We equip gyms and physiotherapy studios, and customers ask for a vertical climber: a machine on which a standing user climbs on the spot, with hands and feet.
Many sites have no floor socket and some users are heavy, so we want our own machine.

1. Volume: 300 machines a year.
2. Users up to 160 kg. Hand height must adjust by at least 250 mm without tools. Legs-only training, with the hands at rest, must also be possible.
3. Hand and foot on each side travel at least 450 mm, together, with the two sides alternating.
4. Drag is set by the user while climbing, in at least six steps. At a pedal speed of 0.6 m/s it should range from 100 N or less to 600 N or more.
5. No mains lead. The machine shows height climbed, time and rate. Batteries last three months at two hours a day.
6. Something to hold while getting on, on both sides. It takes 800 N downward at its end and folds away by a one-handed release of at most 40 N.
7. It stands free on a level floor, within 950 mm wide, 1,300 mm deep and 2,600 mm high.
8. Mass at most 150 kg. Two staff can roll it across a gym without a trolley.
9. At least 60 mm stays clear between the base and anything that comes down with a foot.
10. Indoor use, with sweat and wet cleaning, for two hours of climbing a day. No wear part should need changing within a year.
11. Aim for EUR 2,200 in parts and labour per machine, and EUR 40,000 for all tooling.
12. We are a steel-fabrication shop. We build in batches of 25, with two fitters.

# The design

**What a 160 kg climber does to the machine**

- Pedal: 160 × 9.81 = 1,570 N. I take 2,000 N to cover a hard step.
- Handle: half the user's weight, so 800 N on one grip.
- Mounting rail: 800 N is asked. I take 1,000 N at the far end of the grip.
- Duty: two hours a day at an assumed average of 0.3 m/s is 2,160 m. With the 508 mm stroke chosen below, that is about 2,100 full up-and-down strokes a day.

**Getting the climb into the floor space**

1. **Two slotted columns, leaning 15° away from the user.** The lean lets the user climb into the mast. At 25° the 2,375 mm columns would end 1,058 mm behind their foot. With 330 mm of floor plate in front, that is 1,388 mm, over the depth limit.

2. **The drive sits between and just behind the columns.** They stand at 250 mm centres, which leaves a 150 mm gap. Stood on top of the mast, the same drive (465 mm from pulley to flywheel) would bring the height to about 2,750 mm.

3. **Columns are 100 × 60 × 3 mm S355 box tube.** Tube is bought straight, and only its slots need milling. A 5 mm wall would add about 19 kg and take the machine to 155 kg. A special aluminium extrusion would need its own die and could not be welded to the steel base.

4. **The base reaches past pedals and handles.** The pedals' outer ends come at most 290 mm in front of the columns' foot, and the 8 mm floor plate reaches 330 mm. Bent pipe outriggers reach 425 mm to each side, while the handles end at 395 mm.

**Making one side rise as the other sinks**

5. **Hand and foot share one train.** A steel tie bar joins a hand carriage and a foot carriage in each column, so both travel the same 508 mm.

6. **A rope links the two trains.** It runs over a sheave in each column head, so treading one side down lifts the other. A rocker on the centre line would have 125 mm arms and could never give the ±225 mm needed. Return springs would add a force that the user has to tread against.

7. **The sheaves are as large as the tube allows.** They are 90 mm across in 94 mm of room, so the 4 mm rope cannot slip past the flange. The groove's root is only 18 rope diameters across, which costs rope life.

8. **Rollers take the pedal's overhang.** With 2,000 N at the tray's outer end it makes a couple of about 1,930 N × 0.376 m = 726 N·m. Over the 355 mm between the foot carriage's axles that is about 2 kN an axle, and the lean adds about 0.5 kN across the two. The acetal rollers are 53 mm across in 54 mm of room, so each touches one wall and rolls. Nylon pads on the axle ends guide the train sideways.

9. **Rubber buffers end the stroke.** At the top, the hand carriage meets its buffer 17 mm below the sheave's rim, which leaves room for the rubber to give.

**Drag without a plug**

10. **Magnets brake an aluminium ring.** At 600 N and 0.6 m/s the brake absorbs 360 W. Friction pads would wear under that. A fan's drag falls with the square of speed, so slow, heavy climbing would be lost. Eddy currents need neither contact nor power.

11. **Chains and one-way bearings turn the shaft one way.** Each foot carriage pulls a type 35 chain over a 27-tooth sprocket of 41 mm pitch radius. Full body weight gives 1,570 × cos 15° × 0.041 = 62 N·m. Each sprocket grips on its downstroke and runs free on the way up.

12. **A ribbed belt speeds up the flywheel.** At 0.6 m/s the shaft makes 140 rpm. With the belt's pitch line about 1.2 mm outside the pulleys, the ratio is 162.4 / 36.4 = 4.46, so the flywheel makes about 620 rpm.

13. **A spring closes the magnet arc and a cable opens it.** A stop screw sets the smallest gap, 2 mm. An eight-step twist shifter on the right column draws the arc away.

**Where hands and feet go**

14. **Handles plug into square sockets.** Three a side, 160 mm apart, give 320 mm of adjustment. A sprung plunger locks each handle. One fixed socket on each column serves legs-only work. It has the same plunger, because the 44 mm deep shank alone holds against pulls across it, but would let the handle be drawn out sideways.

15. **Pedals are folded 4 mm trays on 12 mm S355 arms.** With 2,000 N at the tray's outer end, the tapered arm sees about 140 MPa against 355.

16. **Handrails swing through 90° on bronze bushes.** The tube is 32 × 6 mm S355. At the hub, 1,000 N × 614 mm / 2,726 mm³ = 225 MPa. A pin at 40 mm radius holds the rail with 1,000 × 637 / 40 = 15.9 kN, or 110 MPa in shear on its 13.6 mm nose.

17. **The console runs on two AA cells.** A reed switch counts four magnets on the left idler sprocket, because the large pulley also turns while the flywheel coasts. From one magnet to the next the pedal moves 27 × 9.525 / 4 = 64.3 mm. One pedal rises as the other sinks, so the left one's travel up and down, times cos 15° for the lean, adds up to the height climbed with both feet.

**Making 300 a year in a steel shop**

- Steel plate and sheet pieces are laser-cut, with small holes drilled. Trays and covers are then folded, with bend radii of one thickness.
- Handles, handrails and outriggers are tube-bent, with straight ends for the clamp.
- Carriages are bright bar, drilled, reamed and tapped.
- Frame parts are welded and powder-coated. Handles and sockets are chromed against sweat.
- The flywheel is sand cast, with draft and machining stock.
- Rollers, pads and console shells come from simple moulds. The shroud is ABS sheet drawn over a raised tool, because an injection mould of its size would take much of the tooling budget.
- Bought: chains, belt, rope, bearings, one-way bearings, wheels, feet, buffers, plungers, shifter, magnets, display and fasteners.

**Putting it together**

1. Weld and coat the frame. Fit feet, wheels, outriggers and lower buffers.
2. Thread the rope through both columns, pin the chains to the foot carriages, and set the rope nuts.
3. Slide both trains in from the top. Fit sheaves and upper buffers.
4. Slide the drive shaft in from behind, with pulley, belt, bearings and sprockets on it. Fit the idlers and join the chains.
5. Hang the flywheel and tension the belt. Fit magnet arc, spring and sensor.
6. Fit cover and selector, set the cable, then fit the shroud.
7. Bolt on sockets, pedals and handrails. Plug in the handles and fit the console.

**Check against the brief**

1. 300 a year: the processes suit it, but it isn't shown. The shop's hours for 12 batches of 25 have to be worked out.
2. 160 kg: met by calculation for the handle's tube: 800 N at its end gives 120 N·m of bending and 191 N·m of twist at the root, 214 MPa against 355. Met too for the pedal arm with the foot centred; a foot at the tray's edge is to be tested. Not shown for the foot carriage: at the upper pedal bolt's hole, 2 kN × 219 mm / 1,500 mm³ gives up to about 290 MPa against 355, without notch or fatigue. Both, and the fatigue of the handle's weld, must be worked out. Missed by the one-way bearings: full weight can put 62 N·m on one, and catalogues rate this size at about 50 N·m. A larger size is needed for the heaviest users. The next one has a 25 mm bore, and flange bearings for such a shaft reach 34 mm from its axis, where the columns leave 31 mm, so the drive's place behind them has to be worked out anew. Hand adjustment: met, 320 mm. Legs-only: met, with the handles locked in the fixed sockets.
3. Travel: met, 508 mm for hand and foot.
4. Steps: met, eight. Drag: estimated at 50 to 800 N, to be tested. So is the belt's grip: 600 N at the pedal puts 600 × 0.041 / 4.46 / 0.0182 = 303 N on it at the small pulley. The ring's heat at 360 W has to be worked out too, as the magnets are rated for 150 °C.
5. No mains lead: met. Height and rate are counted on an idler sprocket, which turns only with its pedal, so the flywheel's coasting adds nothing. A full stroke is 508 / 64.3 = 7.9 steps and counts as seven or eight, so it can read up to 11% low. Shorter strokes can be further out: 250 mm is 3.9 steps and counts as three or four, so it can read 23% low. A finer count, from more magnets or the sprocket's teeth, must replace this one. All three readings are to be tested, since the board's circuit and program are still to be designed. Batteries: an assumed 0.02 W at 3 V is 6.7 mA, so 2,000 mAh cells give about 300 hours, or five months. Met by calculation; the sleep current is to be tested.
6. Handrail load: met by calculation for tube and pin; the welds are to be tested. Release: the spring alone takes about 33 N at full pull (1.32 N/mm × 25 mm). A raised rail's own weight also presses on the pin with about 200 N, and that friction comes on top, so 40 N with one hand is missed unless the other hand lifts the rail a little. A lever beside the rail's tube must replace the knob, so that the hand that pulls it also keeps the rail from dropping; its ratio is set by the pull measured with the rail's weight on the pin.
7. Size: met, 851 × 1,140 × 2,305 mm with a handrail raised. Standing free: met for weight on the pedals, which end 40 mm inside the floor plate's front edge; hard pulls on the handles are to be tested.
8. Mass: 136 kg as drawn, against 150. The changes named below add to it, and their mass must be worked out before this counts as met. Rolling by two staff: to be tested.
9. Clearance: met outside the columns, 90 mm under the pedal's mounting plate, and 65 mm even with the 25 mm buffer pressed flat. Missed inside them: the foot carriage comes down onto its buffer, and fingers can reach in there through the 38 mm slot. A self-winding strip from the column's foot must close the slot below that plate, in a housing at most 90 − 60 = 30 mm high, less what the buffer gives under full weight, which is to be measured. Whether it lasts a year's 2,100 × 365 = 767,000 strokes is to be tested.
10. Wear parts: missed by the link rope. A rough estimate for its bare core is 290,000 full strokes under an 80 kg user, about four and a half months, and 90,000 under 160 kg, about six weeks. The nylon coat should add to that. Larger sheaves would need wider columns. A type 35 chain must replace the rope, on sprockets large enough for it to clear the hand carriage's rollers. It needs wider openings in the column heads, and an endurance test must show that it lasts a year. Not shown for rollers, slide pads, drive chains, belt and one-way bearings: their wear over a year's strokes is still to be calculated, first for the rollers' acetal bores, at up to about 1.3 kN each, as the lean's 0.5 kN falls almost wholly on the lower axle. Sweat and wet cleaning: to be tested, since the drive's blackened steel sits behind a perforated cover.
11. Cost: not costed, so EUR 2,200 a machine and EUR 40,000 for tooling both stay open until parts, labour and tools are priced. Stock tube, laser-cut plate, catalogue drive parts and simple tools serve it.
12. Fabrication shop: met for the steelwork; castings, mouldings, chrome plating and the circuit board come from suppliers. Assembly time for two fitters: to be tested.

The larger one-way bearings, the handrail's lever, the slot's strip, the finer count and the link chain are not in the model that follows yet. All of them must be in it before release.

design.py (build123d, millimetres) builds the pieces and their assembly, and ends with product, the parts list, where each made piece names the folder of its shop programs. Its other words: bodies: what moves as one, the first standing still; joins: how the copies of a body hold; joints: a tree, each at 0 in the pose drawn; stops: copies that meet at the end of a range; couples: gears, screws, belts and cables; springs: their two ends; cables: drawn only; order: each copy with the way it comes from, and how far; show: about six seconds of the product at work; carries: the load of its use; yearly: how many are made in a year; spec: the ratings, loads, sizes and flows of such a product; tolerances: datums, sizes and fits that matter, by piece. Part 1 of 3:

FILE: design.py
"""Twin-column vertical climber with a magnetic flywheel brake."""
from math import asin, cos, degrees, radians, sin, tan

from build123d import *


# On the mast, x runs across, v back from the columns' front face and u up along them.
OUT, IN, BACK, FRONT, UP, DOWN = (1, 0, 0), (-1, 0, 0), (0, 1, 0), (0, -1, 0), (0, 0, 1), (0, 0, -1)
STANDING, CUT = (Align.CENTER, Align.CENTER, Align.MIN), Mode.SUBTRACT
CLEAR, NUT_H = {4: 4.5, 5: 5.5, 6: 6.6, 8: 9, 10: 11}, {6: 5.2, 8: 6.8, 10: 8.4}  # ISO 273 holes, ISO 4032 nuts
WASHER = {5: (5.3, 15, 1.2), 8: (8.4, 24, 2), 10: (10.5, 30, 2.5)}  # DIN 9021
SUNK, SPRING_PIN = {6: 13.5, 8: 18}, (3, 20)  # countersinks for ISO 10642 heads, ISO 8752 pins
PLATE, SHEET = 8, 1.5

# Mast
LEAN = 15  # back from upright
SIN, COS, TAN = (f(radians(LEAN)) for f in (sin, cos, tan))
FLOOR, MAST = Location(), Pos(0, 0, PLATE) * Rot(X=-LEAN)
COLUMN_W, COLUMN_L, COLUMN_X = 100, 2375, 125
COLUMN_D, WALL, COLUMN_R = 60, 3, 6
SIDE, GAP, MID = COLUMN_X + COLUMN_W / 2, 2 * COLUMN_X - COLUMN_W, COLUMN_D / 2
SLOT_W, SLOTS = 38, ((40, 838), (1236, 2326))
WINDOW = (104, 18)  # for the sprockets
BRIDGE_W, BRIDGE_H, BRIDGE_U, HEAD_BAR_W = 216, 52, 2326, 45
BRIDGE_SCREWS = GridLocations(106, 26, 2, 2)
COVER_U, COVER_BARS, COVER_SCREW_X = (12, 1045), (130, 565, 1000), 65
COVER_V, COVER_T = 3, 3
VENT, VENT_PITCH, VENT_ROWS, VENT_FIELDS = (19, 5), (20, 24.5), 24, ((6, 693), (5, 684))  # fields: columns, u of the middle
PAD_T, FIXED_SOCKET_U = 10, 1565
GROMMET_D, GROMMET_V = 14, 42.5
HANGER_U, HANGER_T, HANGER_X = 800, 3, 165
HANGER_PAD, HANGER_SCREWS = (20, 90, 6), (-25, 25)

# Base
FLOOR_W, FLOOR_D = 850, 330
OUTRIGGER, OUTRIGGER_R, OUTRIGGER_LEGS = (48.3, 3.2), 85, ((133, 0, 90), (75, 0, 0))  # DN 40 pipe, wall
PEG_D, PEG_H, PEG_Y = 20, 24, -60
PEG_X = SIDE + PLATE + OUTRIGGER_LEGS[0][0] + OUTRIGGER_R
OUTRIGGER_Z = PLATE + PEG_H + OUTRIGGER[0] / 2
OUTRIGGER_Y = MID / COS + (OUTRIGGER_Z - PLATE) * TAN
POST, POST_X = (25, PLATE, 40), 303
REAR_L, REAR_Y, REAR_Z, LEVELLER_X = 470, 650, 21, 207  # distance behind the mast
TUBE_W, TUBE_H, TUBE_WALL = 25, 50, 2  # rear frame
TUBE_R, BRACE_X, BRACE_LEAN, FOOT_SLEEVE = 3, 160, 16, 16
REAR_TOP, REAR_MID = REAR_Z + TUBE_W, REAR_Z + TUBE_W / 2
BRACE_L = (REAR_Y * COS - (REAR_TOP - PLATE) * SIN - COLUMN_D) / sin(radians(LEAN + BRACE_LEAN))
FLOOR_RAIL_L = REAR_Y - TUBE_H / 2 - COLUMN_D / COS - (REAR_MID - PLATE) * TAN
WHEEL_D, WHEEL_W, WHEEL_AXLE = 100, 32, 50
WHEEL_Y, WHEEL_Z, LUG_X = 710, 88, BRACE_X + TUBE_W / 2


def u_at(v, z):
    """How far up the mast a place at depth v stands z above the floor."""
    return (z - PLATE + v * SIN) / COS


OUTRIGGER_BOLTS = [(v, u_at(v, z)) for v in (MID - 17, MID + 17) for z in (25, 98)]

# Link rope and buffers: both trains hang on one rope, so that treading one down lifts the other
ROPE_D, ROPE_V, ROPE_R, SHEAVE_U = 4, 47, 38, 2322
SHEAVE_W, GROOVE_W, SPACER_L = 12, 4.5, 5.5
SHEAVE_R = COLUMN_W / 2 - WALL - ROPE_D / 2  # a slack rope can't pass between flange and wall
SHEAVE_SEAT = 9  # 6200 bearing
SHEAVE_STACK = SHEAVE_SEAT / 2 + SPACER_L
ROPE_STUD, ROPE_END_L = (-14, 44), 84
BUFFER_D, BUFFER_H, BUFFER_Y = 30, 25, 33  # lower buffers
BLOCK, BLOCK_DROP = (20, 27, 50), 37  # the buffer hangs below the sheave, so the carriage stays clear of it as the rubber gives

STROKE, POSE, HAND_U, FOOT_U = 508, 46, 1760, 450
BAR_W, BAR_D, BAR_V = 20, 30, 11  # carriage bars, depth
HAND_ENDS = (-580, SHEAVE_U - BLOCK_DROP - BUFFER_H - STROKE / 2 - HAND_U)
FOOT_ENDS = (u_at(BAR_V + BAR_D / 2, PLATE + BUFFER_H) + STROKE / 2 - FOOT_U, 381)
HAND_TIES, FOOT_TIES = (-565, -377, -231), (50, 175, 366)
HAND_AXLES, FOOT_AXLES, AXLE_D = (-520, 225), (-115, 240), 12
AXLE_SEAT, AXLE_L = 11.97, 90
TIES = [FOOT_U + u for u in FOOT_TIES] + [HAND_U + u for u in HAND_TIES]
AXLES = [FOOT_U + u for u in FOOT_AXLES] + [HAND_U + u for u in HAND_AXLES]
TIE_W, TIE_NOTCHES, TIE_T = 36, (590, 1240), 6
ROLLER_D, ROLLER_BORE, ROLLER_W, ROLLER_L = 53, 12.2, 15, 24.2  # each runs on one wall only, on a greased axle
ROLLER_X, SLIDE_L, SLIDE_X = 34.5, 11.8, 46.6
ROPE_LUG, ROPE_LUG_U = (54, 12, 30), 1840

# Sockets and handles
SOCKETS, SOCKET_SCREWS = (-160, 0, 160), (-40, 40)
SOCKET_W, SOCKET_L, SOCKET_BASE = 26, 104, 12
SOCKET_H, SOCKET_BOSS, PLUNGER_H = 46, 38, 22
SQUARE, COLLAR_D, COLLAR_L = 20, 38, 8
SHANK, SHANK_L = SQUARE - 0.2, 44
PLUNGER_X, PLUNGER_BOSS, PLUNGER_THREAD = 21, 16, 10
HANDLE, HANDLE_R, HANDLE_V = (22, 5), 45, BAR_V - SOCKET_H - COLLAR_L
HANDLE_LEGS = {s: ((35, 0, 45), (66, -90 * s, 88), (195, 0, 0)) for s in (-1, 1)}
CAP_RECESS = (18, 14)
GRIP, RAIL_GRIP = (26, 3), (36, 3)  # foam hose at its free size, which the tube stretches by 2 mm

# Pedals
MOUNT_W, MOUNT_T, MOUNT_ENDS, PEDAL_BOLTS = 30, 12, (-100, 35), (-85, 21)
ARM_L, ARM_ROOT, ARM_TIP, ARM_T = 320, 65, 14, 12
TRAY_W, TRAY_L, TRAY_T = 185, 300, 4
TOE_H, RIM_H, TOE_GAP = 40, (32, 19), 40  # the corners between toe stop and rims stay open
TREAD_T, TREAD_R = 4, 4
TREAD_SCREWS = [(x, y) for x in (-63, 63) for y in (-40, -130, -220)]
LOOP_D, LOOP_R, LOOP_W = 8, 12, 120
LOOP_H, LOOP_Y = 44, -175
LOOP_LEGS = ((LOOP_H - LOOP_R, 0, 90), (LOOP_W - 2 * LOOP_R, 0, 90), (LOOP_H - LOOP_R, 0, 0))

# Handrails; angles rise from the level, toward the user
PIVOT_U, FLANGE, FLANGE_BOLTS = 1033, (56, 130), [(v, u) for v in (-16, 16) for u in (-42, 42)]
STUB_D, STUB_L, DISC_T, HUB_L = 48, 60, 10, 55
DISC_SEAT, JOURNAL_D = 36, 25
BUSH_D, BUSH_L, BORE_L = 28, 20, 46  # ISO 3547 bushes
DISC_X = SIDE + PAD_T + PLATE + STUB_L
HUB_X, END_PLAY, RAIL_ON_HUB, RAIL_ROOT = DISC_X + DISC_T + 1, 0.3, 32, 18
RAIL, RAIL_R, RAIL_BARE = (32, 6), 220, 226
RAIL_BEND, RING_L = 42, 12
RAIL_LEGS = ((RAIL_BARE, 0, RAIL_BEND), (275, 0, 0))
RAIL_ANGLE, PIN_ANGLE, SWING = 15, 80, 90
INDEX_R, BARREL_D, BARREL_L = 40, 32, 54
BARREL_BORE, BARREL_DEPTH = 14, 48
PIN_BODY, PIN_STEM, PULL, OVERTRAVEL = 18, 12, 10, 1
STOP_ANGLE = SWING / 2 + OVERTRAVEL + 2 * degrees(asin((BARREL_D + 16) / 4 / INDEX_R))  # the barrel meets an M10 screw head
PIN_SPRING = dict(wire=1.2, outer=13.2, active_coils=9, free_length=45, fitted_length=BARREL_DEPTH - PIN_BODY)

# Drive: each foot carriage pulls a chain, whose sprocket grips the shaft on the downstroke; a belt turns the flywheel
PITCH, TEETH, LINKS = 9.525, 27, 170  # ANSI 35 roller chain
SEAT_R, TOOTH_W, SPROCKET_D = 2.6, 4.3, 87
CHAIN_R = PITCH / 2 / sin(radians(180 / TEETH))
SHAFT_D, SHAFT_L, SHAFT_V = 20, 265, 91
SHAFT_U, SIDE_T = 880, 4
IDLER_U, INNER = SHAFT_U - (LINKS - TEETH) / 2 * PITCH, GAP / 2 - SIDE_T
DOG_U, DOG_T, DOG_SPAN, CHAIN_H = (SHAFT_U + IDLER_U) / 2, 6, 5 * PITCH, 9  # the dog stands for five of the links
UNIT_BOLTS, UNIT_FOOT, UNIT_H = (-45, 45), 11, 33.3  # UCFL204 units, CSK20P one-way bearings
UNIT_SCREWS, UNIT_SCREW_Z, CLUTCH_W = (-60, 60), 28.8, 14
CLUTCH_X = COLUMN_X - CLUTCH_W / 2
BELT_X, BELT_SPAN, PULLEY_D = -30, 285, 160
PULLEY_W, PULLEY_L, PINION_D = 28, 46, 34
RIBS, RIB_PITCH, RIB_DEPTH = 10, 2.34, 2  # ISO 9982 section PJ
RIB_ROOT, RIB_ANGLE = 0.5, 40
KEY_W, KEY_L, KEY_TOP = 6, 28, SHAFT_D / 2 + 2.8  # DIN 6885 keys
KEY_X, END_KEY_X, SET_SCREW_Z = BELT_X + 16, CLUTCH_X + (KEY_L - KEY_W) / 2, 37
KEY_DEPTH, LOW_KEY_DEPTH = 3.5, 2.5
KEYWAYS = ((-END_KEY_X, LOW_KEY_DEPTH), (KEY_X, KEY_DEPTH), (END_KEY_X, LOW_KEY_DEPTH))  # place and depth
SENSOR, SENSOR_ENDS = (17.3, 17.3), (-11, 34)  # from the left idler's axis and from the side plate
COUNT_R, COUNTS = 24.5, range(0, 360, 90)  # magnets on the left idler sprocket's hub

# Brake: a spring holds magnets close to the flywheel's ring, and a cable draws them off; places count from its axis.
# At 0.6 m/s the flywheel makes 620 rpm, and the pedal meets from about 50 N to about 800 N.
FLY_V, FLY_U, FLY_X = 115, SHAFT_U - BELT_SPAN, 30
FLY_D, FLY_W, FLY_BORE = 190, 40, 40
HUB_BORE, HUB_SEAT = 22, 8  # 6001 bearings
FLY_HUB, FLY_AXLE, FLY_LIP = FLY_X + FLY_W / 2 + HUB_SEAT, 88, 194
BAND_D, BAND_W, BAND_PINS = 200, 31, (0, 120, 240)  # the pins drive the ring when it is hot
CLIP_D, CLIP_W, CLIP_END = 8, 1.05, 4  # groove for a DIN 6799 clip
MAGNET_GAP, MAGNET_T, MAGNETS = 2, 5, range(56, 113, 14)  # north and south face the ring by turns
ARC_R, ARC_H, ARC_W = BAND_D / 2 + MAGNET_GAP + MAGNET_T, 15, 20
ARC_PIVOT, ARC_LIFT = (104, 60), 6.5  # the selector draws 19.6 mm of cable
CABLE_AT, STOP_AT, SPRING_SEAT = -68, -86, 4
SEAT_D, EAR, EAR_U = 16.5, (52, 20, PLATE), (94, 172)
EAR_HOLE, WIRE_D, PINCH = FLY_X - INNER + EAR[0] / 2, 1.2, (CABLE_AT, ARC_R + 5)
BRAKE_SPRING = dict(wire=1.5, outer=16, active_coils=10, free_length=62,
                    fitted_length=EAR_U[1] - PLATE / 2 - ARC_R - ARC_H + SPRING_SEAT)

# Shroud and resistance selector
SHROUD_W, SHROUD_H, SHROUD_T = 292, 183, 2.3
SHROUD_FOOT, SHROUD_BACK, SHROUD_BAR_V = (90, 1010), (265, 905), COLUMN_D - PAD_T
SHROUD_SCREWS, SHROUD_ENDS = (SHROUD_FOOT[0] - 12, SHROUD_FOOT[1] + 12), (24, 1034)
SELECTOR_U, SELECTOR_X, SELECTOR_L, SELECTOR_T = 1270, 235, 76, 6
SELECTOR_SCREWS, TWIST = ((-16, 26), (16, -26)), 105
SELECTOR_STUB, SHIFTER_L, SHIFTER_SCREW_Z = (22.2, 2, 118), 47, 4.5  # 22.2 mm handlebar size

# Console, from the middle of its seam; z points at the user
CONSOLE_W, CONSOLE_H, CONSOLE_V = 135, 192, 3
CONSOLE_U, FACE = 1188, 13
LEDGE_W, LEDGE_H, LEDGE_Z = 141, 58, 27
SHELL, DRAFT, SEAM, BACK_Z = 2.5, 2, 0.4, -25
PANEL_Y, KEYS_X, KEY_CAP_W, KEYS = 21, 48.5, 20, {-1: (4, 26, 18), 1: (5, 21, 14)}  # count, pitch, height
BOARD_W, BOARD_Y, BOARD_T = 124, (-70, 88), 1.6
SWITCH_H, PLUG_H = 5.5, 5.7
BOSSES = [(x, PANEL_Y + y) for x in (-KEYS_X, KEYS_X) for y in (-58, 58)]
CELLS_Y, POCKET, DOOR_SCREWS, DOOR_T = 35, (62, 46, 18), (-38, 38), 2
PLUGS = {"cells": (-26, -58), "display": (-3, -58), "sensor": (24, -58)}
CONSOLE_SCREWS = [(s * x, y) for x, y in ((25, -33), (54, 60)) for s in (-1, 1)]
LEAD_D, LEAD_Y, RELIEF_D, CELL_LEAD_Y = 3, -78, 10, 16
CLIP_H, LEAD_CLIPS = 4, [*[((-INNER, 40, u), OUT, UP) for u in (300, 600, 900)],
                         ((-30, SHROUD_BAR_V, SHROUD_SCREWS[1] - 4), FRONT, OUT)]
DISPLAY, DISPLAY_Y, BADGE_Y = (66, 124, 4), 22, -72


def outline(*corners):
    """A flat shape through corners (a, b) or (a, b, radius)."""
    with BuildSketch() as shape:
        Polygon(*[c[:2] for c in corners], align=None)
        for a, b, radius in (c for c in corners if len(c) == 3):
            fillet(shape.vertices().sort_by_distance((a, b, 0))[0], radius)
    return shape.sketch


def mirrored(*half):
    """The corners on the right, and then back down the left."""
    return [*half, *[(-c[0], *c[1:]) for c in half[::-1]]]


def link(r1, r2, span):
    """Two circles, span apart along x, with their common tangents."""
    s = (r1 - r2) / span
    c = (1 - s * s) ** 0.5
    a, b = (r1 * s, r1 * c), (span + r2 * s, r2 * c)
    with BuildSketch() as shape:
        with BuildLine():
            ThreePointArc(a, (-r1, 0), (a[0], -a[1]))
            ThreePointArc(b, (span + r2, 0), (b[0], -b[1]))
            mirror(Line(a, b), Plane.XZ)
        make_face()
    return shape.sketch


def turned(*profile):
    """A round body about z from its half section (r, z)."""
    with BuildPart() as p:
        with BuildSketch(Plane.XZ):
            add(outline(*profile))
        revolve()
    return p.part


def sleeve(bore, outer, length):
    return turned((bore / 2, 0), (outer / 2, 0), (outer / 2, length), (bore / 2, length))


def pinned(body, z, r, angles=(0,)):
    """A round body with holes for spring pins, drilled toward its axis from the radius r."""
    with BuildPart() as p:
        add(body)
        with Locations(*[Rot(Z=a) * Pos(r, 0, z) * Rot(Y=90) for a in angles]):
            Hole(SPRING_PIN[0] / 2, SPRING_PIN[1] + 4)
    return p.part


def drilled_bar(size, holes, d):
    with BuildPart() as p:
        Box(*size, align=STANDING)
        with Locations(*holes):
            Hole(d / 2)
    return p.part


def centre_line(legs, radius):
    """From legs (straight, turn, bend) that start along x and bend toward y: the line, and the place at its end."""
    place, edges = Location(), []
    for straight, turn, bend in legs:
        if straight:
            edges.append(place * Edge.make_line((0, 0), (straight, 0)))
        place *= Pos(straight, 0) * Rot(X=turn)
        if bend:
            edges.append(place * Pos(0, radius) * Edge.make_circle(radius, start_angle=-90, end_angle=bend - 90))
            place *= Pos(0, radius) * Rot(Z=bend) * Pos(0, -radius)
    return Wire(edges), place * Rot(Y=90)


def bent(d, wall, legs, radius, skip=0):
    """Tube or rod along a centre line, less its first skip millimetres."""
    with BuildPart() as p:
        with BuildSketch(Plane.YZ):
            Circle(d / 2)
            if wall:
                Circle(d / 2 - wall, mode=CUT)
        sweep(path=centre_line(((legs[0][0] - skip, *legs[0][1:]), *legs[1:]), radius)[0])
    return p.part


def flange(length, t, corners):
    """A sheet's edge along x, folded up at a radius of one thickness; the corners outline its upright."""
    with BuildPart() as p:
        with BuildSketch(Plane.XZ):
            Rectangle(length, t, align=(Align.CENTER, Align.MIN))
        revolve(axis=Axis((0, 0, 2 * t), OUT), revolution_arc=90)
        with BuildSketch(Plane.XZ.offset(-2 * t)):
            add(outline((-length / 2, 2 * t), (length / 2, 2 * t), *corners))
        extrude(amount=t)
    return p.part


# ---- Frame

def make_column(side):
    with BuildPart() as p:
        with BuildSketch(), Locations((0, MID)):
            RectangleRounded(COLUMN_W, COLUMN_D, COLUMN_R)
            RectangleRounded(COLUMN_W - 2 * WALL, COLUMN_D - 2 * WALL, COLUMN_R - WALL, mode=CUT)
        extrude(amount=COLUMN_L)
        split(bisect_by=Plane.XY.rotated((LEAN, 0, 0)))
        with BuildSketch(Plane.XZ):
            for low, high in SLOTS:
                with Locations((0, (low + high) / 2)):
                    SlotOverall(high - low, SLOT_W, rotation=90)
        extrude(amount=-WALL, mode=CUT)
        with BuildSketch(Plane.XZ.offset(-COLUMN_D)), Locations((0, IDLER_U), (0, SHAFT_U)):
            SlotOverall(*WINDOW, rotation=90)
        extrude(amount=WALL, mode=CUT)
        for place, way, d in column_holes(side):
            with Locations(Plane(place, z_dir=way)):
                Hole(d / 2, 2 * WALL)
    return p.part


def column_holes(side):
    """For sheave, rope and outrigger."""
    x = side * COLUMN_W / 2
    return [((0, COLUMN_D, SHEAVE_U), FRONT, 10.2), ((-x, ROPE_V, SHEAVE_U + ROPE_R), (side, 0, 0), 12),
            *[((x, v, u), (-side, 0, 0), CLEAR[6]) for v, u in OUTRIGGER_BOLTS]]


def make_floor_plate():
    with BuildPart() as p:
        with BuildSketch():
            add(outline(*mirrored((FLOOR_W / 2, -FLOOR_D, 50), (FLOOR_W / 2, 0, 20), (SIDE + 10, 0, 6), (SIDE + 10, 74, 10))))
        extrude(amount=PLATE)
        with Locations((-COLUMN_X, BUFFER_Y), (COLUMN_X, BUFFER_Y)):
            Hole(8 / 2)
        with Locations(*[Plane((x, PEG_Y, 0), z_dir=DOWN) for x in (-PEG_X, PEG_X)]):
            CounterSinkHole(CLEAR[8] / 2, SUNK[8] / 2, counter_sink_angle=90)
    return p.part


def make_head_bar():
    return drilled_bar((GAP, HEAD_BAR_W, PLATE), BRIDGE_SCREWS, 6)


def make_cover_bar(thickness=6):
    return drilled_bar((GAP, 25, thickness), [(-COVER_SCREW_X, 0), (COVER_SCREW_X, 0)], 5)


def make_shroud_bar():
    return make_cover_bar(PAD_T)


def make_console_bar():  # its two uprights back the console on either side of the battery door
    with BuildPart() as p:
        with BuildSketch():
            add(outline(*mirrored((GAP / 2, -45), (GAP / 2, -20), (62, -20, 4), (62, 74, 6), (46, 74, 6), (46, -20, 6))))
        extrude(amount=PLATE)
        with Locations(CONSOLE_SCREWS):
            Hole(6 / 2)
    return p.part


def make_rail_pad():
    return drilled_bar((50, FLANGE[1], PAD_T), FLANGE_BOLTS, 8)


def make_socket_pad():
    return drilled_bar((25, SOCKET_L, PAD_T), [(0, y) for y in SOCKET_SCREWS], 8)


def make_hanger_pad():
    return drilled_bar(HANGER_PAD, [(0, y) for y in HANGER_SCREWS], 5)


def make_selector_pad():
    return drilled_bar((50, SELECTOR_L, PLATE), SELECTOR_SCREWS, 6)

def box_tube(h, length, start=0, end=0):
    with BuildPart() as p:
        with BuildSketch(Plane.XY.offset(-h)):
            RectangleRounded(TUBE_W, h, TUBE_R)
            RectangleRounded(TUBE_W - 2 * TUBE_WALL, h - 2 * TUBE_WALL, TUBE_R - TUBE_WALL, mode=CUT)
        extrude(amount=length + 2 * h)
        split(bisect_by=Plane.XY.rotated((start, 0, 0)))
        split(bisect_by=Plane.XY.offset(length).rotated((end, 0, 0)), keep=Keep.BOTTOM)
    return p.part


def make_brace():
    return box_tube(TUBE_H, BRACE_L, -BRACE_LEAN, 90 - LEAN - BRACE_LEAN)


def make_floor_rail():
    return box_tube(TUBE_W, FLOOR_RAIL_L, end=-LEAN)


def make_rear_bar():
    with BuildPart() as p:
        add(Pos(0, 0, -REAR_L / 2) * box_tube(TUBE_H, REAR_L))
        with Locations(Plane.YZ), Locations((0, -LEVELLER_X), (0, LEVELLER_X)):
            Hole(FOOT_SLEEVE / 2 + 0.1)
    return p.part


def make_foot_sleeve():
    return sleeve(CLEAR[10], FOOT_SLEEVE, TUBE_W)


def make_wheel_lug():
    y, z = WHEEL_Y - REAR_Y, WHEEL_Z - REAR_TOP
    with BuildPart() as p:
        with BuildSketch(Plane.YZ):
            add(outline((-20, 0), (25, 0), (y + 17, z - 12, 10), (y + 17, z + 17, 16), (-20, z + 17, 30)))
            with Locations((y, z)):
                Circle(10.5 / 2, mode=CUT)
        extrude(amount=PLATE / 2, both=True)
    return p.part

def make_outrigger():
    return bent(*OUTRIGGER, OUTRIGGER_LEGS, OUTRIGGER_R)


def make_outrigger_flange():
    with BuildPart() as p:
        with BuildSketch(Plane.YZ):
            add(outline(*[(v, u_at(v, z), 5) for v, z in ((0, 13), (COLUMN_D, 13), (COLUMN_D, 126), (0, 126))]))
            with Locations(OUTRIGGER_BOLTS):
                Circle(CLEAR[6] / 2, mode=CUT)
        extrude(amount=PLATE / 2, both=True)
    return p.part


def make_post():
    with BuildPart() as p:
        Box(*POST, align=STANDING)
        fillet(p.edges().filter_by(Axis.Y).group_by(Axis.Z)[-1], 3)
    return p.part


def make_outrigger_foot():
    with BuildPart() as p:
        Cylinder(PEG_D / 2, PEG_H, align=STANDING)
        Hole(8 / 2, 16.5)
    return p.part


# ---- Covers

def make_top_bridge():
    length, width = GAP - 2, COLUMN_D + 1 - 2 * SHEET
    with BuildPart() as p:
        Box(length, width, SHEET, align=STANDING)
        with BRIDGE_SCREWS:
            Hole(CLEAR[6] / 2)
        with Locations(Pos(0, width / 2), Rot(Z=180) * Pos(0, width / 2)):
            add(flange(length, SHEET, mirrored((length / 2, 3 * SHEET), (BRIDGE_W / 2, 3 * SHEET, 2), (BRIDGE_W / 2, BRIDGE_H, 2))))
    return p.part


def make_centre_cover():
    with BuildPart() as p:
        with BuildSketch():
            with Locations((0, COVER_U[0])):
                Rectangle(GAP - 2, COVER_U[1] - COVER_U[0] - 2 * COVER_T, align=(Align.CENTER, Align.MIN))
            for columns, u in VENT_FIELDS:
                with Locations((0, u)), GridLocations(*VENT_PITCH, columns, VENT_ROWS):
                    SlotOverall(*VENT, rotation=90, mode=CUT)
            with Locations([(x, u) for x in (-COVER_SCREW_X, COVER_SCREW_X) for u in COVER_BARS]):
                Circle(6.5 / 2, mode=CUT)
        extrude(amount=COVER_T)
        with Locations((0, COVER_U[1] - 2 * COVER_T)):
            add(flange(GAP - 2, COVER_T, mirrored((GAP / 2 - 1, COLUMN_D - COVER_V, 3))))
        with Locations(Plane((-FLY_X, COVER_U[1], GROMMET_V - COVER_V), z_dir=BACK)):
            Hole(GROMMET_D / 2, COVER_T)
    return p.part


def shroud_form(inset):
    """The hood on its base sheet, less inset all over."""
    with BuildPart() as p:
        with BuildSketch(Plane.YZ):
            add(outline((SHROUD_FOOT[0], 0), (SHROUD_FOOT[0], -40), (SHROUD_FOOT[1], -40), (SHROUD_FOOT[1], 0),
                        (SHROUD_BACK[1], SHROUD_H, 60), (SHROUD_BACK[0], SHROUD_H, 60)))
            if inset:
                offset(amount=-inset)
        extrude(amount=SHROUD_W / 2 - inset, both=True)
        draft(p.faces().filter_by(Axis.X), Plane.XY, 3)
        split(bisect_by=Plane.XY)
        fillet([e for e in p.edges() if e.center().Z > 1 and abs(e.center().X) > 1], 15 - inset)
    return p.part


def make_shroud():
    with BuildPart() as p:
        add(shroud_form(0))
        with Locations((0, sum(SHROUD_ENDS) / 2)):
            Box(SHROUD_W, SHROUD_ENDS[1] - SHROUD_ENDS[0], SHROUD_T, align=STANDING)
        add(shroud_form(SHROUD_T), mode=CUT)
        with Locations([(x, u) for x in (-COVER_SCREW_X, COVER_SCREW_X) for u in SHROUD_SCREWS]):
            Hole(7 / 2)
    return p.part


def make_towel_hanger():
    with BuildPart() as p:
        with BuildSketch():
            add(outline((10, -45), (10, 45), (-68, 45, 44), (-68, -45, 44)))
            add(outline((-10, -37, 3), (-10, 37, 3), (-60, 37, 36), (-60, -37, 36)), mode=CUT)
            add(outline((-72, 8, 4), (-56, 6), (-6, -22), (-6, -3), (-27, 10, 2), (-6, 17), (-6, 29), (-72, 17, 4)))
            with Locations([(0, y) for y in HANGER_SCREWS]):
                Circle(CLEAR[5] / 2, mode=CUT)
        extrude(amount=HANGER_T)
    return p.part


# ---- Trains

def carriage(ends, axles, threads, mitre=0):
    """A bar with its front face on y = 0; threads are (z, diameter)."""
    with BuildPart() as p:
        with BuildSketch(Plane.XY.offset(ends[1])):
            Rectangle(BAR_W, BAR_D, align=(Align.CENTER, Align.MIN))
        extrude(amount=ends[0] - ends[1] - BAR_D)
        split(bisect_by=Plane((0, BAR_D / 2, ends[0])).rotated((mitre, 0, 0)))
        with Locations(Plane.YZ), Locations([(MID - BAR_V, z) for z in axles]):
            Hole(AXLE_SEAT / 2)
        for z, d in threads:
            with Locations(Plane((0, 0, z), z_dir=FRONT)):
                Hole(d / 2, 2 * d + 6)
    return p.part


def make_hand_carriage():
    return carriage(HAND_ENDS, HAND_AXLES, [(z, 6) for z in HAND_TIES] + [(z + k, 8) for z in SOCKETS for k in SOCKET_SCREWS])


def make_foot_carriage():
    return carriage(FOOT_ENDS, FOOT_AXLES, [(z, 6) for z in FOOT_TIES] + [(z, 10) for z in PEDAL_BOLTS], LEAN)


def make_tie_bar(side):
    with BuildPart() as p:
        with BuildSketch():
            with Locations((0, (TIES[-1] - TIES[0]) / 2)):
                RectangleRounded(TIE_W, TIES[-1] - TIES[0] + 26, 4)
            with Locations([(s * TIE_W / 2, u - TIES[0]) for s, u in zip((-side, side), TIE_NOTCHES)]):
                Circle(7, mode=CUT)
        extrude(amount=TIE_T)
        with Locations([(0, u - TIES[0], TIE_T) for u in TIES]):
            CounterSinkHole(CLEAR[6] / 2, SUNK[6] / 2, counter_sink_angle=90)
    return p.part


def make_roller():
    bore, r, web = ROLLER_BORE / 2, ROLLER_D / 2, (ROLLER_W / 2 - 1.75, ROLLER_W / 2 + 1.75)
    return turned((bore, 0), (9.5, 0), (9.7, web[0], 1.5), (r - 3.4, web[0], 1.5), (r - 3.2, 0), (r - 0.5, 0), (r, 0.5),
                  (r, ROLLER_W - 0.5), (r - 0.5, ROLLER_W), (r - 3.2, ROLLER_W), (r - 3.4, web[1], 1.5), (9.7, web[1], 1.5),
                  (9.4, ROLLER_L), (bore, ROLLER_L))


def make_slide_pad():
    floor = SLIDE_X - AXLE_L / 2
    return turned((0, 0), (8.2, 0, 2), (8.4, SLIDE_L), (AXLE_D / 2 + 0.2, SLIDE_L), (AXLE_D / 2 + 0.08, floor), (0, floor))


def make_rope_lug():
    with BuildPart() as p:
        with Locations((-BAR_W / 2, 0)):
            Box(*ROPE_LUG, align=(Align.MIN, Align.CENTER, Align.MIN))
        with Locations((ROPE_R, 0)):
            Hole(CLEAR[6] / 2)
    return p.part


def tooth_gap(half_angle):
    """Room for one chain roller at the origin, open toward x; each flank is struck from the next roller."""
    chord = Vector(0, 1).rotate(Axis.Z, half_angle)
    with BuildSketch() as gap:
        with BuildLine():
            flank = CenterArc(chord * PITCH, PITCH - SEAT_R, half_angle - 90, 32)
            RadiusArc((-SEAT_R, 0), flank @ 0, SEAT_R)
            Line(flank @ 1, ((flank @ 1).X, 0))
            mirror(about=Plane.XZ)
        make_face()
    return gap.sketch


def make_chain_dog():  # connecting links pin both ends of the chain to it
    reach, edge = SHAFT_V - CHAIN_R - BAR_V - BAR_D, CHAIN_H / 2
    end = DOG_SPAN / 2 + edge
    with BuildPart() as p:
        with BuildSketch(Plane.YZ):
            add(outline((0, -end), (reach + edge, -end, 4), (reach + edge, end, 4), (0, end)))
            with Locations((reach, 0)), GridLocations(0, DOG_SPAN, 1, 2):
                Circle(3.7 / 2, mode=CUT)
        extrude(amount=DOG_T / 2, both=True)
    return p.part


def make_sheave():
    root, w, g = ROPE_R - ROPE_D / 2, SHEAVE_W / 2, GROOVE_W / 2
    return turned((13, -w), (SHEAVE_R, -w), (SHEAVE_R, -g), (root, -g, g - 0.1), (root, g, g - 0.1), (SHEAVE_R, g), (SHEAVE_R, w),
                  (14.99, w), (14.99, -SHEAVE_SEAT / 2), (13, -SHEAVE_SEAT / 2))  # seat of a 6200 bearing


def make_sheave_spacer():
    return turned((5.1, 0), (15, 0), (15, 2.5), (8, 2.5), (8, SPACER_L), (5.1, SPACER_L))


def make_buffer_block():
    with BuildPart() as p:
        Box(*BLOCK, align=STANDING)
        Hole(8 / 2, 14)
        with Locations(Plane((0, 0, BLOCK_DROP), z_dir=BACK)):
            Hole(10 / 2)
    return p.part


# ---- Sockets, handles and pedals

def make_socket():
    half = [(SOCKET_L / 2, 0), (SOCKET_L / 2, SOCKET_BASE), (SOCKET_BOSS / 2, SOCKET_BASE, 12), (SOCKET_BOSS / 2, SOCKET_H, 3)]
    with BuildPart() as p:
        with BuildSketch(Plane.YZ):
            add(outline(*mirrored(*half)))
        extrude(amount=SOCKET_W / 2, both=True)
        fillet(p.edges().filter_by(Axis.Z).group_by(Axis.Z)[0], 8)
        with Locations(Plane((0, 0, PLUNGER_H), z_dir=OUT)):
            Cylinder(PLUNGER_BOSS / 2, PLUNGER_X, align=STANDING)
        fillet(p.edges(Select.NEW), 1)
        Box(SQUARE, SQUARE, SOCKET_H, align=STANDING, mode=CUT)
        with Locations([(0, y) for y in SOCKET_SCREWS]):
            Hole(CLEAR[8] / 2)
        with Locations(Plane((PLUNGER_X, 0, PLUNGER_H), z_dir=OUT)):
            Hole(10 / 2, PLUNGER_X)  # M10 x 1 for the index plunger
    return p.part


def shank_blank():
    spigot = HANDLE[0] / 2 - HANDLE[1] - 0.15
    return turned((0, -SHANK_L), (9, -SHANK_L), (13.5, 3 - SHANK_L), (13.5, 0), (COLLAR_D / 2, 0), (COLLAR_D / 2, COLLAR_L, 3),
                  (spigot, COLLAR_L), (spigot, 27), (spigot - 1, 28), (0, 28))


def make_handle_shank():
    with BuildPart() as p:
        add(shank_blank())
        with BuildSketch():
            Circle(COLLAR_D / 2)
            Rectangle(SHANK, SHANK, mode=CUT)
        extrude(amount=-SHANK_L, mode=CUT)
        with Locations(*[Plane((0, 0, PLUNGER_H - SOCKET_H), z_dir=way) for way in (OUT, BACK)]):
            Hole(6 / 2)
    return p.part


def make_handle(side):
    return bent(*HANDLE, HANDLE_LEGS[side], HANDLE_R)


def end_cap(tube, neck, flare, length):
    """A flared knob whose spigot is bonded into the tube."""
    r, mouth, floor = tube[0] / 2 - tube[1] - 0.15, CAP_RECESS[0] / 2, length - CAP_RECESS[1]
    return turned((0, -18), (r - 1, -18), (r, -17), (r, 0), (neck / 2, 0), (neck / 2, 6, 20), (flare / 2, length - 9, 6),
                  (flare / 2, length - 5, 4), (flare / 2 - 5, length, 2), (mouth, length), (mouth, floor), (0, floor))


def make_handle_cap():
    return end_cap(HANDLE, 30, 40, 32)


def make_pedal_mount():
    return drilled_bar((MOUNT_W, MOUNT_ENDS[1] - MOUNT_ENDS[0], MOUNT_T), [(0, u - sum(MOUNT_ENDS) / 2) for u in PEDAL_BOLTS], CLEAR[10])


def make_pedal_arm():
    with BuildPart() as p:
        with BuildSketch(Plane.YZ):
            add(outline((0, 0), (-ARM_L, 0), (-ARM_L, -ARM_TIP, 8), (-ARM_ROOT * TAN, -ARM_ROOT)))
        extrude(amount=ARM_T / 2, both=True)
    return p.part


def make_pedal_tray():
    width, rim = TRAY_W - 4 * TRAY_T, TRAY_L - 4 * TRAY_T
    with BuildPart() as p:
        with BuildSketch():
            add(outline(*mirrored((width / 2, -TRAY_L, TREAD_R), (width / 2, -2 * TRAY_T))))
            with Locations(TREAD_SCREWS):
                Circle(4 / 2, mode=CUT)
        extrude(amount=TRAY_T)
        with Locations((0, -2 * TRAY_T)):
            add(flange(width, TRAY_T, mirrored((width / 2, TOE_H, 10))))
        for s in (-1, 1):
            with Locations(Pos(s * width / 2, -TRAY_L / 2) * Rot(Z=-90 * s)):
                add(flange(rim, TRAY_T, [(x, z, 10) for x, z in zip((rim / 2, -rim / 2), RIM_H[::-s])]))
    return p.part


def make_tread():
    with BuildPart() as p:
        with BuildSketch():
            with Locations((0, -TRAY_L / 2 - TRAY_T)):
                RectangleRounded(TRAY_W - 4 * TRAY_T - 1, TRAY_L - 2 * TRAY_T - 1, TREAD_R)
            with Locations(TREAD_SCREWS):
                Circle(CLEAR[4] / 2, mode=CUT)
        extrude(amount=TREAD_T)
    return p.part


def make_strap_loop():
    return bent(LOOP_D, 0, LOOP_LEGS, LOOP_R)


# ---- Handrails

def make_rail_flange():
    with BuildPart() as p:
        with BuildSketch():
            RectangleRounded(*FLANGE, 10)
            with Locations(FLANGE_BOLTS):
                Circle(CLEAR[8] / 2, mode=CUT)
        extrude(amount=PLATE)
    return p.part


def make_rail_pivot():
    seat, r = HUB_X - DISC_X - 0.1, JOURNAL_D / 2 - 0.03
    end = HUB_X - DISC_X + BORE_L + END_PLAY
    return turned((0, -STUB_L), (STUB_D / 2, -STUB_L), (STUB_D / 2, 0), (DISC_SEAT / 2 - 0.15, 0), (DISC_SEAT / 2 - 0.15, seat),
                  (r, seat), (r, end - 1), (r - 1, end), (5, end), (5, end - 26), (0, end - 26))


def make_index_disc():
    with BuildPart() as p:
        with BuildSketch() as disc:
            Circle(38)
            SlotArc(Edge.make_circle(INDEX_R + 1, start_angle=-STOP_ANGLE, end_angle=STOP_ANGLE), 34)
            fillet(disc.vertices().sort_by(Axis.X)[:2], 10)
            Circle(DISC_SEAT / 2, mode=CUT)
            with PolarLocations(INDEX_R, 2, -SWING / 2, 2 * SWING):
                Circle(BARREL_BORE / 2, mode=CUT)
            with PolarLocations(INDEX_R, 2, -STOP_ANGLE, 4 * STOP_ANGLE):
                Circle(10 / 2, mode=CUT)
        extrude(amount=DISC_T)
    return p.part


def make_rail_hub():
    with BuildPart() as p:
        add(turned((BUSH_D / 2, 0), (STUB_D / 2, 0), (STUB_D / 2, HUB_L, 2.5), (16, HUB_L), (16, BORE_L), (BUSH_D / 2, BORE_L)))
        with Locations(Plane((RAIL_ROOT, 0, RAIL_ON_HUB), z_dir=OUT)):
            Cylinder(RAIL[0] / 2 + 0.15, STUB_D / 2, align=STANDING, mode=CUT)
    return p.part


def make_handrail():
    return bent(*RAIL, RAIL_LEGS, RAIL_R)


def make_grip_ring():
    r = RAIL[0] / 2 + 0.2
    return turned((r, 5), (r + 0.5, 0), (20, 0, 2.5), (20, RING_L, 2.5), (r, RING_L))


def make_rail_cap():
    return end_cap(RAIL, 37, 47, 36)


def make_pin_barrel():  # it lies along the hub, and the grooves on both sides are welded full; welds are left out
    return turned((BARREL_BORE / 2, 0), (BARREL_D / 2, 0), (BARREL_D / 2, BARREL_L, 2.5), (4.25, BARREL_L),
                  (4.25, BARREL_DEPTH), (BARREL_BORE / 2, BARREL_DEPTH))


def pop_pin_blank():
    nose, body, stop, end = BARREL_BORE / 2 - 0.2, BARREL_BORE / 2 - 0.05, BARREL_DEPTH - PULL, BARREL_L + PIN_STEM
    return turned((0, -9), (nose - 1, -9), (nose, -8), (nose, 0), (body, 1), (body, PIN_BODY), (5, PIN_BODY), (5, stop),
                  (3.95, stop), (3.95, end - 1), (3, end), (0, end))


def make_pop_pin():
    return pinned(pop_pin_blank(), BARREL_L + PIN_STEM / 2, 4)


def make_pin_knob():
    return pinned(turned((4, 0), (12, 0), (12, 12, 6), (22, 18, 2), (22, 24, 3), (0, 24), (0, PIN_STEM + 2), (4, PIN_STEM + 2)), PIN_STEM / 2, 12)


def coil(wire, outer, fitted_length, **_):  # a spring as the tube that it fills
    return sleeve(outer - 2 * wire, outer, fitted_length)


def make_pin_spring():
    return coil(**PIN_SPRING)


# ---- Drive and brake

def make_side_plate():
    pivot = (FLY_V + ARC_PIVOT[0], FLY_U + ARC_PIVOT[1])
    low, high, edge = IDLER_U - 32, SHAFT_U + 65, SHAFT_V + 26
    with BuildPart() as p:
        with BuildSketch(Plane.YZ):
            add(outline((17, low, 4), (edge, low, 10), (edge, 430, 30), (pivot[0] + 14, pivot[1] - 20, 10),
                        (pivot[0] + 14, pivot[1] + 20, 10), (edge, high, 10), (17, high, 4)))
            with Locations((SHAFT_V + 60, SHAFT_U)):
                SlotCenterToCenter(120, SHAFT_D + 4, mode=CUT)
            with Locations(Pos(FLY_V, FLY_U) * Rot(Z=-45) * Pos(54, 0)):
                SlotCenterToCenter(120, 10.5, mode=CUT)  # the axle slides out to tension the belt
            with Locations((SHAFT_V, IDLER_U)):
                SlotCenterToCenter(12, 10.5, rotation=90, mode=CUT)  # the idler slides down to tension the chain
            with Locations([(SHAFT_V, SHAFT_U + u) for u in UNIT_BOLTS]):
                Circle(CLEAR[10] / 2, mode=CUT)
            with Locations((SHAFT_V + SENSOR[0], IDLER_U + SENSOR[1])):
                SlotCenterToCenter(12, 8.4, rotation=90, mode=CUT)  # the sensor follows the idler
            with Locations(pivot):
                Circle(8.4 / 2, mode=CUT)
        extrude(amount=SIDE_T / 2, both=True)
    return p.part

def make_drive_shaft():
    with BuildPart() as p:
        Cylinder(SHAFT_D / 2 - 0.01, SHAFT_L)
        chamfer(p.edges().filter_by(GeomType.CIRCLE), 0.5)
        for z, depth in KEYWAYS:
            with BuildSketch(Plane.YZ.offset(SHAFT_D / 2)), Locations((0, z)):
                SlotOverall(KEY_L, KEY_W, rotation=90)
            extrude(amount=-depth, mode=CUT)
        with Locations((0, 0, -SHAFT_L / 2), (0, 0, SHAFT_L / 2)):
            Hole(8 / 2, 22)
    return p.part


def make_shaft_spacer():
    return sleeve(SHAFT_D + 1, SHAFT_D + 7, CLUTCH_X - GAP / 2 - UNIT_H)


def sprocket_blank():
    r, w, face = SPROCKET_D / 2, TOOTH_W / 2, CLUTCH_W / 2
    return turned((21, -9), (29, -9), (29, -w), (r - 3, -w), (r, 0.8 - w), (r, w - 0.8), (r - 3, w), (29, w), (29, face),
                  (23.49, face), (23.49, -face), (21, -face))  # seat of a 6204 or CSK20P bearing


def make_sprocket():
    with BuildPart() as p:
        add(sprocket_blank())
        with BuildSketch(), PolarLocations(CHAIN_R, TEETH):
            add(tooth_gap(180 / TEETH))
        extrude(amount=TOOTH_W, both=True, mode=CUT)
    return p.part


def make_idler_stub():
    shoulder = CLUTCH_X - GAP / 2
    end = shoulder + CLUTCH_W - 0.5
    return turned((5, 0), (14, 0), (14, shoulder), (9.99, shoulder), (9.99, end - 1), (9.5, end), (4, end),
                  (4, end - 22), (0, end - 22), (0, 24), (5, 24))


def belt_grooves(r, middle):
    top = RIB_ROOT / 2 + RIB_DEPTH * tan(radians(RIB_ANGLE / 2))
    groove = ((r, -top), (r - RIB_DEPTH, -RIB_ROOT / 2), (r - RIB_DEPTH, RIB_ROOT / 2), (r, top))
    return [(a, middle + (k - (RIBS - 1) / 2) * RIB_PITCH + b) for k in range(RIBS) for a, b in groove]

def pulley_blank(grooves=()):
    r = PULLEY_D / 2
    return turned((SHAFT_D / 2, 0), (r, 0), *grooves, (r, PULLEY_W), (22, PULLEY_W, 2), (22, PULLEY_L), (SHAFT_D / 2, PULLEY_L))


def make_pulley():
    with BuildPart() as p:
        add(pulley_blank(belt_grooves(PULLEY_D / 2, PULLEY_W / 2)))
        Box(KEY_TOP, KEY_W, PULLEY_L, align=(Align.MIN, Align.CENTER, Align.MIN), mode=CUT)
        with Locations(Plane((22, 0, SET_SCREW_Z), z_dir=OUT)):
            Hole(5 / 2, 12)
    return p.part


def make_brake_hub(grooved=True):
    r, seat, shoulder = PINION_D / 2, FLY_BORE / 2 + 0.025, FLY_X - FLY_W / 2
    bore = [(13.99, FLY_HUB), (13.99, FLY_HUB - HUB_SEAT), (HUB_BORE / 2, FLY_HUB - HUB_SEAT)]  # seat of a 6001 bearing
    return turned((r, -FLY_HUB), *belt_grooves(r, BELT_X) * grooved, (r, shoulder - 6, 1), (23, shoulder - 6), (23, shoulder),
                  (seat, shoulder), (seat, shoulder + FLY_W - 4), (19.5, shoulder + FLY_W - 2), (19.5, FLY_HUB),
                  *bore, *[(a, -z) for a, z in bore[::-1]])


def make_brake_axle():
    shoulder = FLY_HUB - HUB_SEAT - END_PLAY / 2
    half = [(7.5, shoulder), (5.99, shoulder), (5.99, FLY_HUB + 1), (5, FLY_HUB + 3), (5, FLY_AXLE - 1), (4, FLY_AXLE), (0, FLY_AXLE)]
    return turned(*[(r, -z) for r, z in half[::-1]], *half)


def fly_recess(stock=0):
    """The cast hollow between rim and hub, with its draft."""
    w, web = FLY_W / 2 + stock, 6
    lean = (w - web) * tan(radians(4))
    return [(75 + lean, w), (75, web, 5), (34, web, 5), (34 - lean, w)]


def make_flywheel():
    r, lip, w = FLY_D / 2, FLY_LIP / 2, FLY_W / 2
    half = [*fly_recess(), (FLY_BORE / 2, w)]
    rim = [(lip, -w), (lip, w - BAND_W), (r, w - BAND_W), (r, w - 1.5), (r - 0.5, w)]
    return pinned(turned(*[(c[0], -c[1], *c[2:]) for c in half[::-1]], *rim, *half), w - BAND_W / 2, BAND_D / 2, BAND_PINS)


def make_brake_ring():
    return pinned(sleeve(FLY_D - 0.1, BAND_D, BAND_W), BAND_W / 2, BAND_D / 2, BAND_PINS)


def make_magnet_arc():
    top = ARC_R + ARC_H
    with BuildPart() as p:
        with BuildSketch():
            Circle(top)
            Polygon((0, 0), ARC_PIVOT, (top, top), (-0.55 * top, top), align=None, mode=Mode.INTERSECT)
            add(outline((0, top), (STOP_AT - 8, top, 3), (STOP_AT - 8, ARC_R, 3), (0, ARC_R)))
            with Locations(ARC_PIVOT):
                Circle(14)
            Circle(ARC_R, mode=CUT)
        extrude(amount=ARC_W / 2, both=True)
        with Locations(ARC_PIVOT):
            Hole(10 / 2)
        with Locations(Plane((CABLE_AT, top, 0), z_dir=BACK)):
            CounterBoreHole(2 / 2, SEAT_D / 2, SPRING_SEAT, ARC_H)
        with Locations(PINCH):
            Hole(5 / 2)  # two set screws pinch the cable's wire between their tips
    return p.part


def make_arc_pivot(grooved=True):
    r, shoulder = 4.97, INNER - FLY_X - ARC_W / 2 - 0.5
    clip = shoulder + ARC_W + 1
    groove, end = [(r, clip), (CLIP_D / 2, clip), (CLIP_D / 2, clip + CLIP_W), (r, clip + CLIP_W)] * grooved, clip + CLIP_END
    return turned((4, 0), (10, 0), (10, shoulder), (r, shoulder), *groove, (r, end - 0.5), (r - 0.5, end), (0, end), (0, 20), (4, 20))


def make_brake_ear():
    return drilled_bar(EAR, [(EAR_HOLE, 0)], 6)


def make_brake_spring():
    return coil(**BRAKE_SPRING)


def make_selector_flange():
    with BuildPart() as p:
        with BuildSketch():
            RectangleRounded(52, SELECTOR_L, 10)
        extrude(amount=SELECTOR_T)
        with Locations(*SELECTOR_SCREWS):
            Hole(CLEAR[6] / 2)
    return p.part


def make_selector_stub():
    d, wall, length = SELECTOR_STUB
    return sleeve(d - 2 * wall, d, length)


# ---- Console

def console_body(face, ledge, inset=0):
    """Panel and ledge, rising from the seam with draft."""
    with BuildPart() as p:
        for w, h, y, r, z in ((CONSOLE_W, CONSOLE_H - 20, 10, 14, face), (LEDGE_W, LEDGE_H, (LEDGE_H - CONSOLE_H) / 2, 6, ledge)):
            with BuildPart() as block:
                with BuildSketch(), Locations((0, y)):
                    RectangleRounded(w - 2 * inset, h - 2 * inset, r - inset)
                extrude(amount=z - inset, taper=DRAFT)
                fillet(block.edges().group_by(Axis.Z)[-1], 4 - inset)
    return p.part


def key_places(side):
    count, pitch, _ = KEYS[side]
    return [(side * KEYS_X, PANEL_Y + (k - (count - 1) / 2) * pitch) for k in range(count)]


def make_console_front():
    with BuildPart() as p:
        add(console_body(FACE, LEDGE_Z))
        add(console_body(FACE, LEDGE_Z, SHELL), mode=CUT)
        with Locations([(x, y, BOARD_T) for x, y in BOSSES]):
            Cone(3, 3.2, FACE - 1 - BOARD_T, align=STANDING)
            Hole(2.3 / 2, FACE - SHELL - BOARD_T)
        with BuildSketch(Plane.XY.offset(FACE)), Locations((0, DISPLAY_Y + 1)):
            RectangleRounded(DISPLAY[0], DISPLAY[1] - 2, 7)
        extrude(amount=-0.6, mode=CUT)
        with BuildSketch(Plane.XY.offset(FACE)):
            with Locations((0, DISPLAY_Y)):
                RectangleRounded(DISPLAY[0] - 8, DISPLAY[1] - 8, 4)
            for side in KEYS:
                with Locations(key_places(side)):
                    RectangleRounded(KEY_CAP_W + 0.8, KEYS[side][2] + 0.8, 2.4)
        extrude(amount=-SHELL, mode=CUT)
        with BuildSketch(Plane.XY.offset(LEDGE_Z)), Locations((0, BADGE_Y)):
            RectangleRounded(62, 13, 2)  # badge recess
        extrude(amount=-0.6, mode=CUT)
    return p.part


def make_console_back():
    """Open side down; z = 0 is its rim, and its wells and posts reach on to the board."""
    top = -BACK_Z - SEAM
    with BuildPart() as p:
        add(console_body(top, top))
        add(console_body(top, top, SHELL), mode=CUT)
        for grow, mode in ((2, Mode.ADD), (0, CUT)):
            with BuildSketch(Plane((0, CELLS_Y, top), OUT, DOWN)):
                RectangleRounded(POCKET[0] + 2 * grow, POCKET[1] + 2 * grow, 2 + grow)
            extrude(amount=POCKET[2] + grow, taper=DRAFT, mode=mode)
        with Locations([(x, y, -SEAM) for x, y in BOSSES]):
            Cone(5, 5.5, top, align=STANDING)
            Hole(3.2 / 2)
            with Locations((0, 0, 1.6)):
                Cone(3.2, 3.7, top, align=STANDING, mode=CUT)
        with Locations([(x, PANEL_Y, -SEAM) for x in (-KEYS_X, KEYS_X)]):
            Cone(1.5, 1.9, top, align=STANDING)
        for places, boss, hole, length in ((CONSOLE_SCREWS, 5.5, 6, 10), ([(x, CELLS_Y) for x in DOOR_SCREWS], 3, 2.3, 8)):
            with Locations([(x, y, top - length) for x, y in places]):
                Cone(boss, boss + 0.2, length - 1, align=STANDING)
                Hole(hole / 2)
        for place, d in (((-FLY_X, LEAD_Y), RELIEF_D), ((0, CELL_LEAD_Y), 4)):  # for the leads of sensor and cells
            with Locations(place):
                Hole(d / 2)
    return p.part


def make_keypad(side):
    height = FACE - SHELL - BOARD_T
    keys = [(0, y - PANEL_Y) for _, y in key_places(side)]
    with BuildPart() as p:
        with BuildSketch():
            RectangleRounded(27, 108, 2.5)
        extrude(amount=height)
        with BuildSketch():
            RectangleRounded(24, 105, 1)
        extrude(amount=height - 0.6, mode=CUT)
        with BuildSketch(Plane.XY.offset(height)), Locations(keys):
            RectangleRounded(KEY_CAP_W, KEYS[side][2], 2)
        extrude(amount=SHELL + 1.5)
        fillet(p.edges().group_by(Axis.Z)[-1], 1)
        with Locations([(x, y, SWITCH_H) for x, y in keys]):
            Cylinder(2.5, height - SWITCH_H, align=STANDING)
    return p.part


def make_board():
    with BuildPart() as p:
        with BuildSketch(), Locations((0, sum(BOARD_Y) / 2)):
            RectangleRounded(BOARD_W, BOARD_Y[1] - BOARD_Y[0], 8)
        extrude(amount=BOARD_T)
        with Locations(BOSSES):
            Hole(3.2 / 2)
    return p.part


def make_battery_door():
    with BuildPart() as p:
        with BuildSketch():
            RectangleRounded(88, POCKET[1] + 8, 5)
        extrude(amount=DOOR_T)
        with Locations([(x, 0) for x in DOOR_SCREWS]):
            Hole(3.4 / 2)
    return p.part


# ---- Bought parts

def hexagon(flats, height, z=0):
    with BuildPart() as p:
        with BuildSketch(Plane.XY.offset(z)):
            RegularPolygon(flats / 2, 6, major_radius=False)
        extrude(amount=height)
    return p.part


def screw(d, length, *head):
    return turned((0, -length), (d / 2, -length), *head, (0, head[-1][1]))


def cap_screw(d, length):
    r = {6: 5, 8: 6.5, 10: 8}[d]
    return screw(d, length, (d / 2, 0), (r, 0), (r, d)) - hexagon(0.8 * d, d, d / 2)


def button_screw(d, length):
    r = {4: 3.8, 5: 4.75, 8: 7, 10: 8.75}[d]
    return screw(d, length, (d / 2, 0), (r, 0), (r, 0.15 * d), (0.4 * d, 0.55 * d)) - hexagon(0.6 * d, d, 0.2 * d)


def sunk_screw(d, length):
    return screw(d, length, (d / 2, -0.62 * d), (1.12 * d, 0)) - hexagon(0.65 * d, d, -0.35 * d)


def tapping_screw(length):
    head = turned((0, -length), (1.45, 2.3 - length), (1.45, 0), (2.75, 0), (2.75, 1.4), (1.8, 2.4), (0, 2.4))
    return head - hexagon(2, 2, 1.1)


def hex_bolt(d, length):
    return screw(d, length, (d / 2, 0)) + hexagon(*{6: (10, 4), 10: (16, 6.4)}[d])


def nut(d, thin=False):
    return hexagon({6: 10, 8: 13, 10: 16}[d], d / 2 if thin else NUT_H[d]) - Cylinder(d / 2, 3 * d)


def nyloc(d):
    return nut(d) + sleeve(d, 1.4 * d, NUT_H[d] + 0.3 * d)


def rod(d, start, end):
    return turned((0, start), (d / 2, start), (d / 2, end), (0, end))


def spring_pin():  # as squeezed in its hole and without its slit
    return Rot(Y=-90) * sleeve(1.8, SPRING_PIN[0] + 0.04, SPRING_PIN[1])
